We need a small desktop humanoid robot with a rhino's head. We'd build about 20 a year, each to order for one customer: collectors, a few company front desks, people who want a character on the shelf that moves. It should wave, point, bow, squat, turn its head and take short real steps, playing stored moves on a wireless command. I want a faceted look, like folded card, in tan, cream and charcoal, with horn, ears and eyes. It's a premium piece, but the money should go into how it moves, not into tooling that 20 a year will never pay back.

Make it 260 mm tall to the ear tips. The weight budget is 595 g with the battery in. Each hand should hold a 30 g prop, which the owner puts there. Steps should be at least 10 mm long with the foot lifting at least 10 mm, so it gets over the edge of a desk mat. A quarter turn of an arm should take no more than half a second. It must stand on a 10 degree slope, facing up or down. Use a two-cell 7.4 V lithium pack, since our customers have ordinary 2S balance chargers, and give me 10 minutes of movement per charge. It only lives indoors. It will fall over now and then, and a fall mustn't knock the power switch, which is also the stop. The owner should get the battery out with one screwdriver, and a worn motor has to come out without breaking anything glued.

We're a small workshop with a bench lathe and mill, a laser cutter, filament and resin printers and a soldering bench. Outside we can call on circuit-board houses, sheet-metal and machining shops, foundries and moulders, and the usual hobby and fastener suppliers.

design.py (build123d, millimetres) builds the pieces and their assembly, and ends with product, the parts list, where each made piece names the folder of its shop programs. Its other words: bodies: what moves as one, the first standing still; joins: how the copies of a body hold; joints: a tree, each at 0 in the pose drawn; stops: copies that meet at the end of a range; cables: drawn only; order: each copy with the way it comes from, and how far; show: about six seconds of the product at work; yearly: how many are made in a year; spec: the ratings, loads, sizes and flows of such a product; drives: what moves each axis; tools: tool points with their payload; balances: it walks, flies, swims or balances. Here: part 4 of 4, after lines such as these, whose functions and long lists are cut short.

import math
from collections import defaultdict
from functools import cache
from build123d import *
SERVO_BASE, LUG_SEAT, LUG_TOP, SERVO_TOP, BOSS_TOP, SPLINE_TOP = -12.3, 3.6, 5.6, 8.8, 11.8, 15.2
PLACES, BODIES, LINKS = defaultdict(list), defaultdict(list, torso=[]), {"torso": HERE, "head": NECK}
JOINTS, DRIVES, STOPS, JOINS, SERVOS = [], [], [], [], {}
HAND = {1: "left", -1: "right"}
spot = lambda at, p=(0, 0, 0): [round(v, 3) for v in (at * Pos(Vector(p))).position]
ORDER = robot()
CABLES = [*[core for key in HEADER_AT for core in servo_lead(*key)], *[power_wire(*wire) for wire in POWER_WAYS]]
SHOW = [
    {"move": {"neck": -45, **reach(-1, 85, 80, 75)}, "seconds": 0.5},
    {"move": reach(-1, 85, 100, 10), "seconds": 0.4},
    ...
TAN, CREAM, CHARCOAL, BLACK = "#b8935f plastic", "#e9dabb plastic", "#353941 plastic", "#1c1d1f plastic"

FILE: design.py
printed = lambda name, finish, material="PLA": {name: {"folder": name.lower().replace(" ", "_"), "material": material, "finish": finish}}
handed = lambda name, finish: {**printed(f"{name} left", finish), **printed(f"{name} right", finish)}
SERVO = "micro servo 6 V 0.22 N m 0.6 A stall, metal gears 280:1, with potentiometer and driver"
HIP_ROLL_SERVO = "coreless micro servo 6 V 0.52 N m 1.3 A stall, steel gears 280:1, with potentiometer and driver"

SPLINE_THREAD = [{"male": False, "d": 2, "pitch": 0.4, "from": [0, 0, SPLINE_TOP], "to": [0, 0, SPLINE_TOP - 5]}]

product = {
    "name": "Rhino-headed desktop humanoid robot",
    "yearly": 20,
    "pieces": {
        **printed("Head", TAN), **printed("Ear", TAN), **printed("Eye", CHARCOAL), **printed("Neck plate", TAN),
        **printed("Torso frame", BLACK, "PETG"), **printed("Wire clamp", BLACK, "PETG"),  # they bear the warmth of the regulator, the hip servos and the wires
        **printed("Neck clamp", BLACK),
        **printed("Collar", CREAM), **printed("Chest plate", TAN), **printed("Backpack", TAN),
        **handed("Shoulder front", CREAM), **handed("Shoulder rear", CREAM), **handed("Upper arm", CHARCOAL), **printed("Arm cap", CHARCOAL),
        **printed("Forearm frame", TAN), **printed("Elbow plate", TAN), **handed("Forearm shell", TAN),
        **handed("Palm", CHARCOAL), **printed("Finger A", CHARCOAL), **printed("Finger B", CHARCOAL), **printed("Thumb", CHARCOAL),
        **printed("Pitch holder A", BLACK), **printed("Pitch holder B", BLACK), **printed("Pivot cover", BLACK), **printed("Pivot cover B", BLACK),
        **handed("Hip front plate", CREAM), **handed("Ankle front plate", TAN), **handed("Hip rear plate", CREAM), **handed("Ankle rear plate", TAN),
        **handed("Thigh inner", BLACK), **handed("Thigh outer", BLACK), **handed("Thigh shell", TAN),
        **handed("Shin inner", TAN), **handed("Shin outer", TAN), **printed("Shin cover", TAN),
        **handed("Foot", CHARCOAL), **handed("Foot cradle", BLACK),
        "Sole": {"folder": "sole", "material": "rubber", "finish": "black rubber"},
        "Pivot pin": {"folder": "pivot_pin", "material": "acetal (POM)", "finish": "white plastic"},
        "Shoulder bush": {"folder": "shoulder_bush", "material": "acetal (POM)", "finish": "white plastic"},
        "Inlet board": {"folder": "inlet_board", "material": "FR4", "finish": "green plastic"},
        "Controller board": {"folder": "controller_board", "material": "FR4", "finish": "green plastic"},
        "Servo case": {"bought": SERVO, "material": "PA6-GF30", "finish": "black plastic", "grams": 12.2},
        "Servo output": {"bought": SERVO, "material": "brass C360", "finish": "brass", "grams": 1, "threads": SPLINE_THREAD},
        "Hip servo case": {"bought": HIP_ROLL_SERVO, "material": "PA6-GF30", "finish": "black plastic", "grams": 17},
        "Hip servo output": {"bought": HIP_ROLL_SERVO, "material": "steel C45", "finish": "steel", "grams": 1, "threads": SPLINE_THREAD},
        "Servo horn": {"bought": "servo horn, one arm, 4.8 mm 20-tooth spline", "material": "PA6", "finish": "white plastic", "grams": 0.3},
        "Horn screw": {"bought": "ISO7045 M2x6", "finish": "blackened steel"},
        "Chest screw": {"bought": "ISO7045 M2x8", "finish": "blackened steel"},
        "Insert": {"bought": "INSERT M2x4"},
        **{name: {"bought": name.replace("Screw", "TAPPING")} for name in PLACES if name.startswith("Screw")},
        "Friction ring": {"bought": "O-ring 2 x 1.5, NBR 90 Shore A", "material": "rubber NBR", "finish": "black rubber"},
        "Battery": {"bought": "LiPo battery pack 2S 7.4 V 700 mAh 25C with protection board, thermistor and JST XH balance plug", "finish": "#2b4f9e plastic", "grams": 40},
        "Battery pad": {"bought": "self-adhesive foam pad 20 x 8 x 4", "material": "foam", "finish": "black foam", "grams": 0.1},
        "Regulator": {"bought": "synchronous step-down regulator module 7.4 V to 6 V 12 A, with heat sink and thermal shutdown", "finish": "#1f5c3a plastic", "grams": 15},
        "Switch": {"bought": "SWITCH rocker"},
        "Servo header": {"bought": "pin header 1 x 3, 2.54 mm, 3 A", "material": "brass C260", "finish": "black plastic", "grams": 0.15},
        "Servo plug": {"bought": "servo lead plug, JR type, 3 poles, 3 A", "material": "PA6", "finish": "black plastic", "grams": 0.3},
        "Power socket": {"bought": "XT30UPB-M connector, 15 A", "material": "brass C260", "finish": "yellow plastic", "grams": 0.9},
        "Power plug": {"bought": "XT30U-F lead plug, 15 A", "material": "PA6", "finish": "yellow plastic", "grams": 0.9},
        "Flag receptacle": {"bought": "insulated flag receptacle for 4.8 x 0.8 blades, 15 A", "material": "brass C260", "finish": "red plastic", "grams": 0.7},
        "Radio module": {"bought": "radio microcontroller module 15.4 x 20.5 x 2.4, 2.4 GHz, with aerial and at least 17 pulse outputs", "finish": "steel", "grams": 1.5},
        "Tilt sensor": {"bought": "three-axis accelerometer chip 2 x 2 x 1", "finish": "black plastic", "grams": 0.01},
        "Power transistor": {"bought": "P-channel power MOSFET 20 V, 5 mOhm at most with 4.5 V on its gate, 6.2 x 5.2 x 1.1", "finish": "black plastic", "grams": 0.1},
        "Servo fuse": {"bought": "resettable fuse 3.2 x 1.6, holds 0.75 A, trips at 1.5 A", "finish": "green plastic", "grams": 0.02},
        "Hip servo fuse": {"bought": "resettable fuse 3.2 x 1.6, holds 1.5 A, trips at 3 A", "finish": "green plastic", "grams": 0.02},
        "Main fuse": {"bought": "surface-mount fuse 10 A, 6.1 x 2.7 x 2.7", "finish": "white plastic", "grams": 0.1},
    },
    "bodies": dict(BODIES),
    "joins": JOINS,
    "joints": JOINTS,
    "stops": STOPS,
    "drives": DRIVES,
    "tools": [{"on": f"Palm {n}-1", "at": spot(LINKS[f"{n} forearm"], (-4 * s, 0, -54)), "payload_kg": 0.03} for s, n in HAND.items()],
    "balances": True,
    # Rails: battery, 2S, 7.4 V, 17 A at most -> XT30 socket on the inlet board, behind the chest plate -> 10 A fuse on that board, ahead of every wire -> rocker switch, which is
    #   also the stop and cuts every drive -> regulator. The pack is unplugged and taken out, and charged on a 2S balance charger.
    #   Servo rail: regulator, 6 V, 12 A -> XT30 plug -> the board's power transistor, which cuts every servo after a fall, has its gate driven through a small N-channel transistor and loses 0.7 W at most -> the board's two planes -> a resettable fuse for each of 17 headers, which trips at 1.5 A (hip rolls 3 A); plug and lead bear 3 A.
    #   At stall 15 servos take 0.6 A each and the two hip rolls 1.3 A, 11.6 A in all. Walking takes 2 to 3 A, of which the regulator loses 1 W: 20 K on its heat sink.
    #   Logic rail: the board's 3.3 V regulator, 0.25 A, from the servo rail ahead of that transistor.
    # Each servo holds its own driver and potentiometer, and has one three-core lead (ground, 6 V, pulse) to the header of its row in ROWS,
    #   the left side's in the left column; each header has a controller output of its own, behind 1 k. The board has a tilt sensor; there are no brakes, fans or other sensors.
    "cables": CABLES,
    "order": ORDER,
    "show": SHOW,
    "spec": {"grams": 595, "size": [None, None, 260], "volts": 7.4},
}
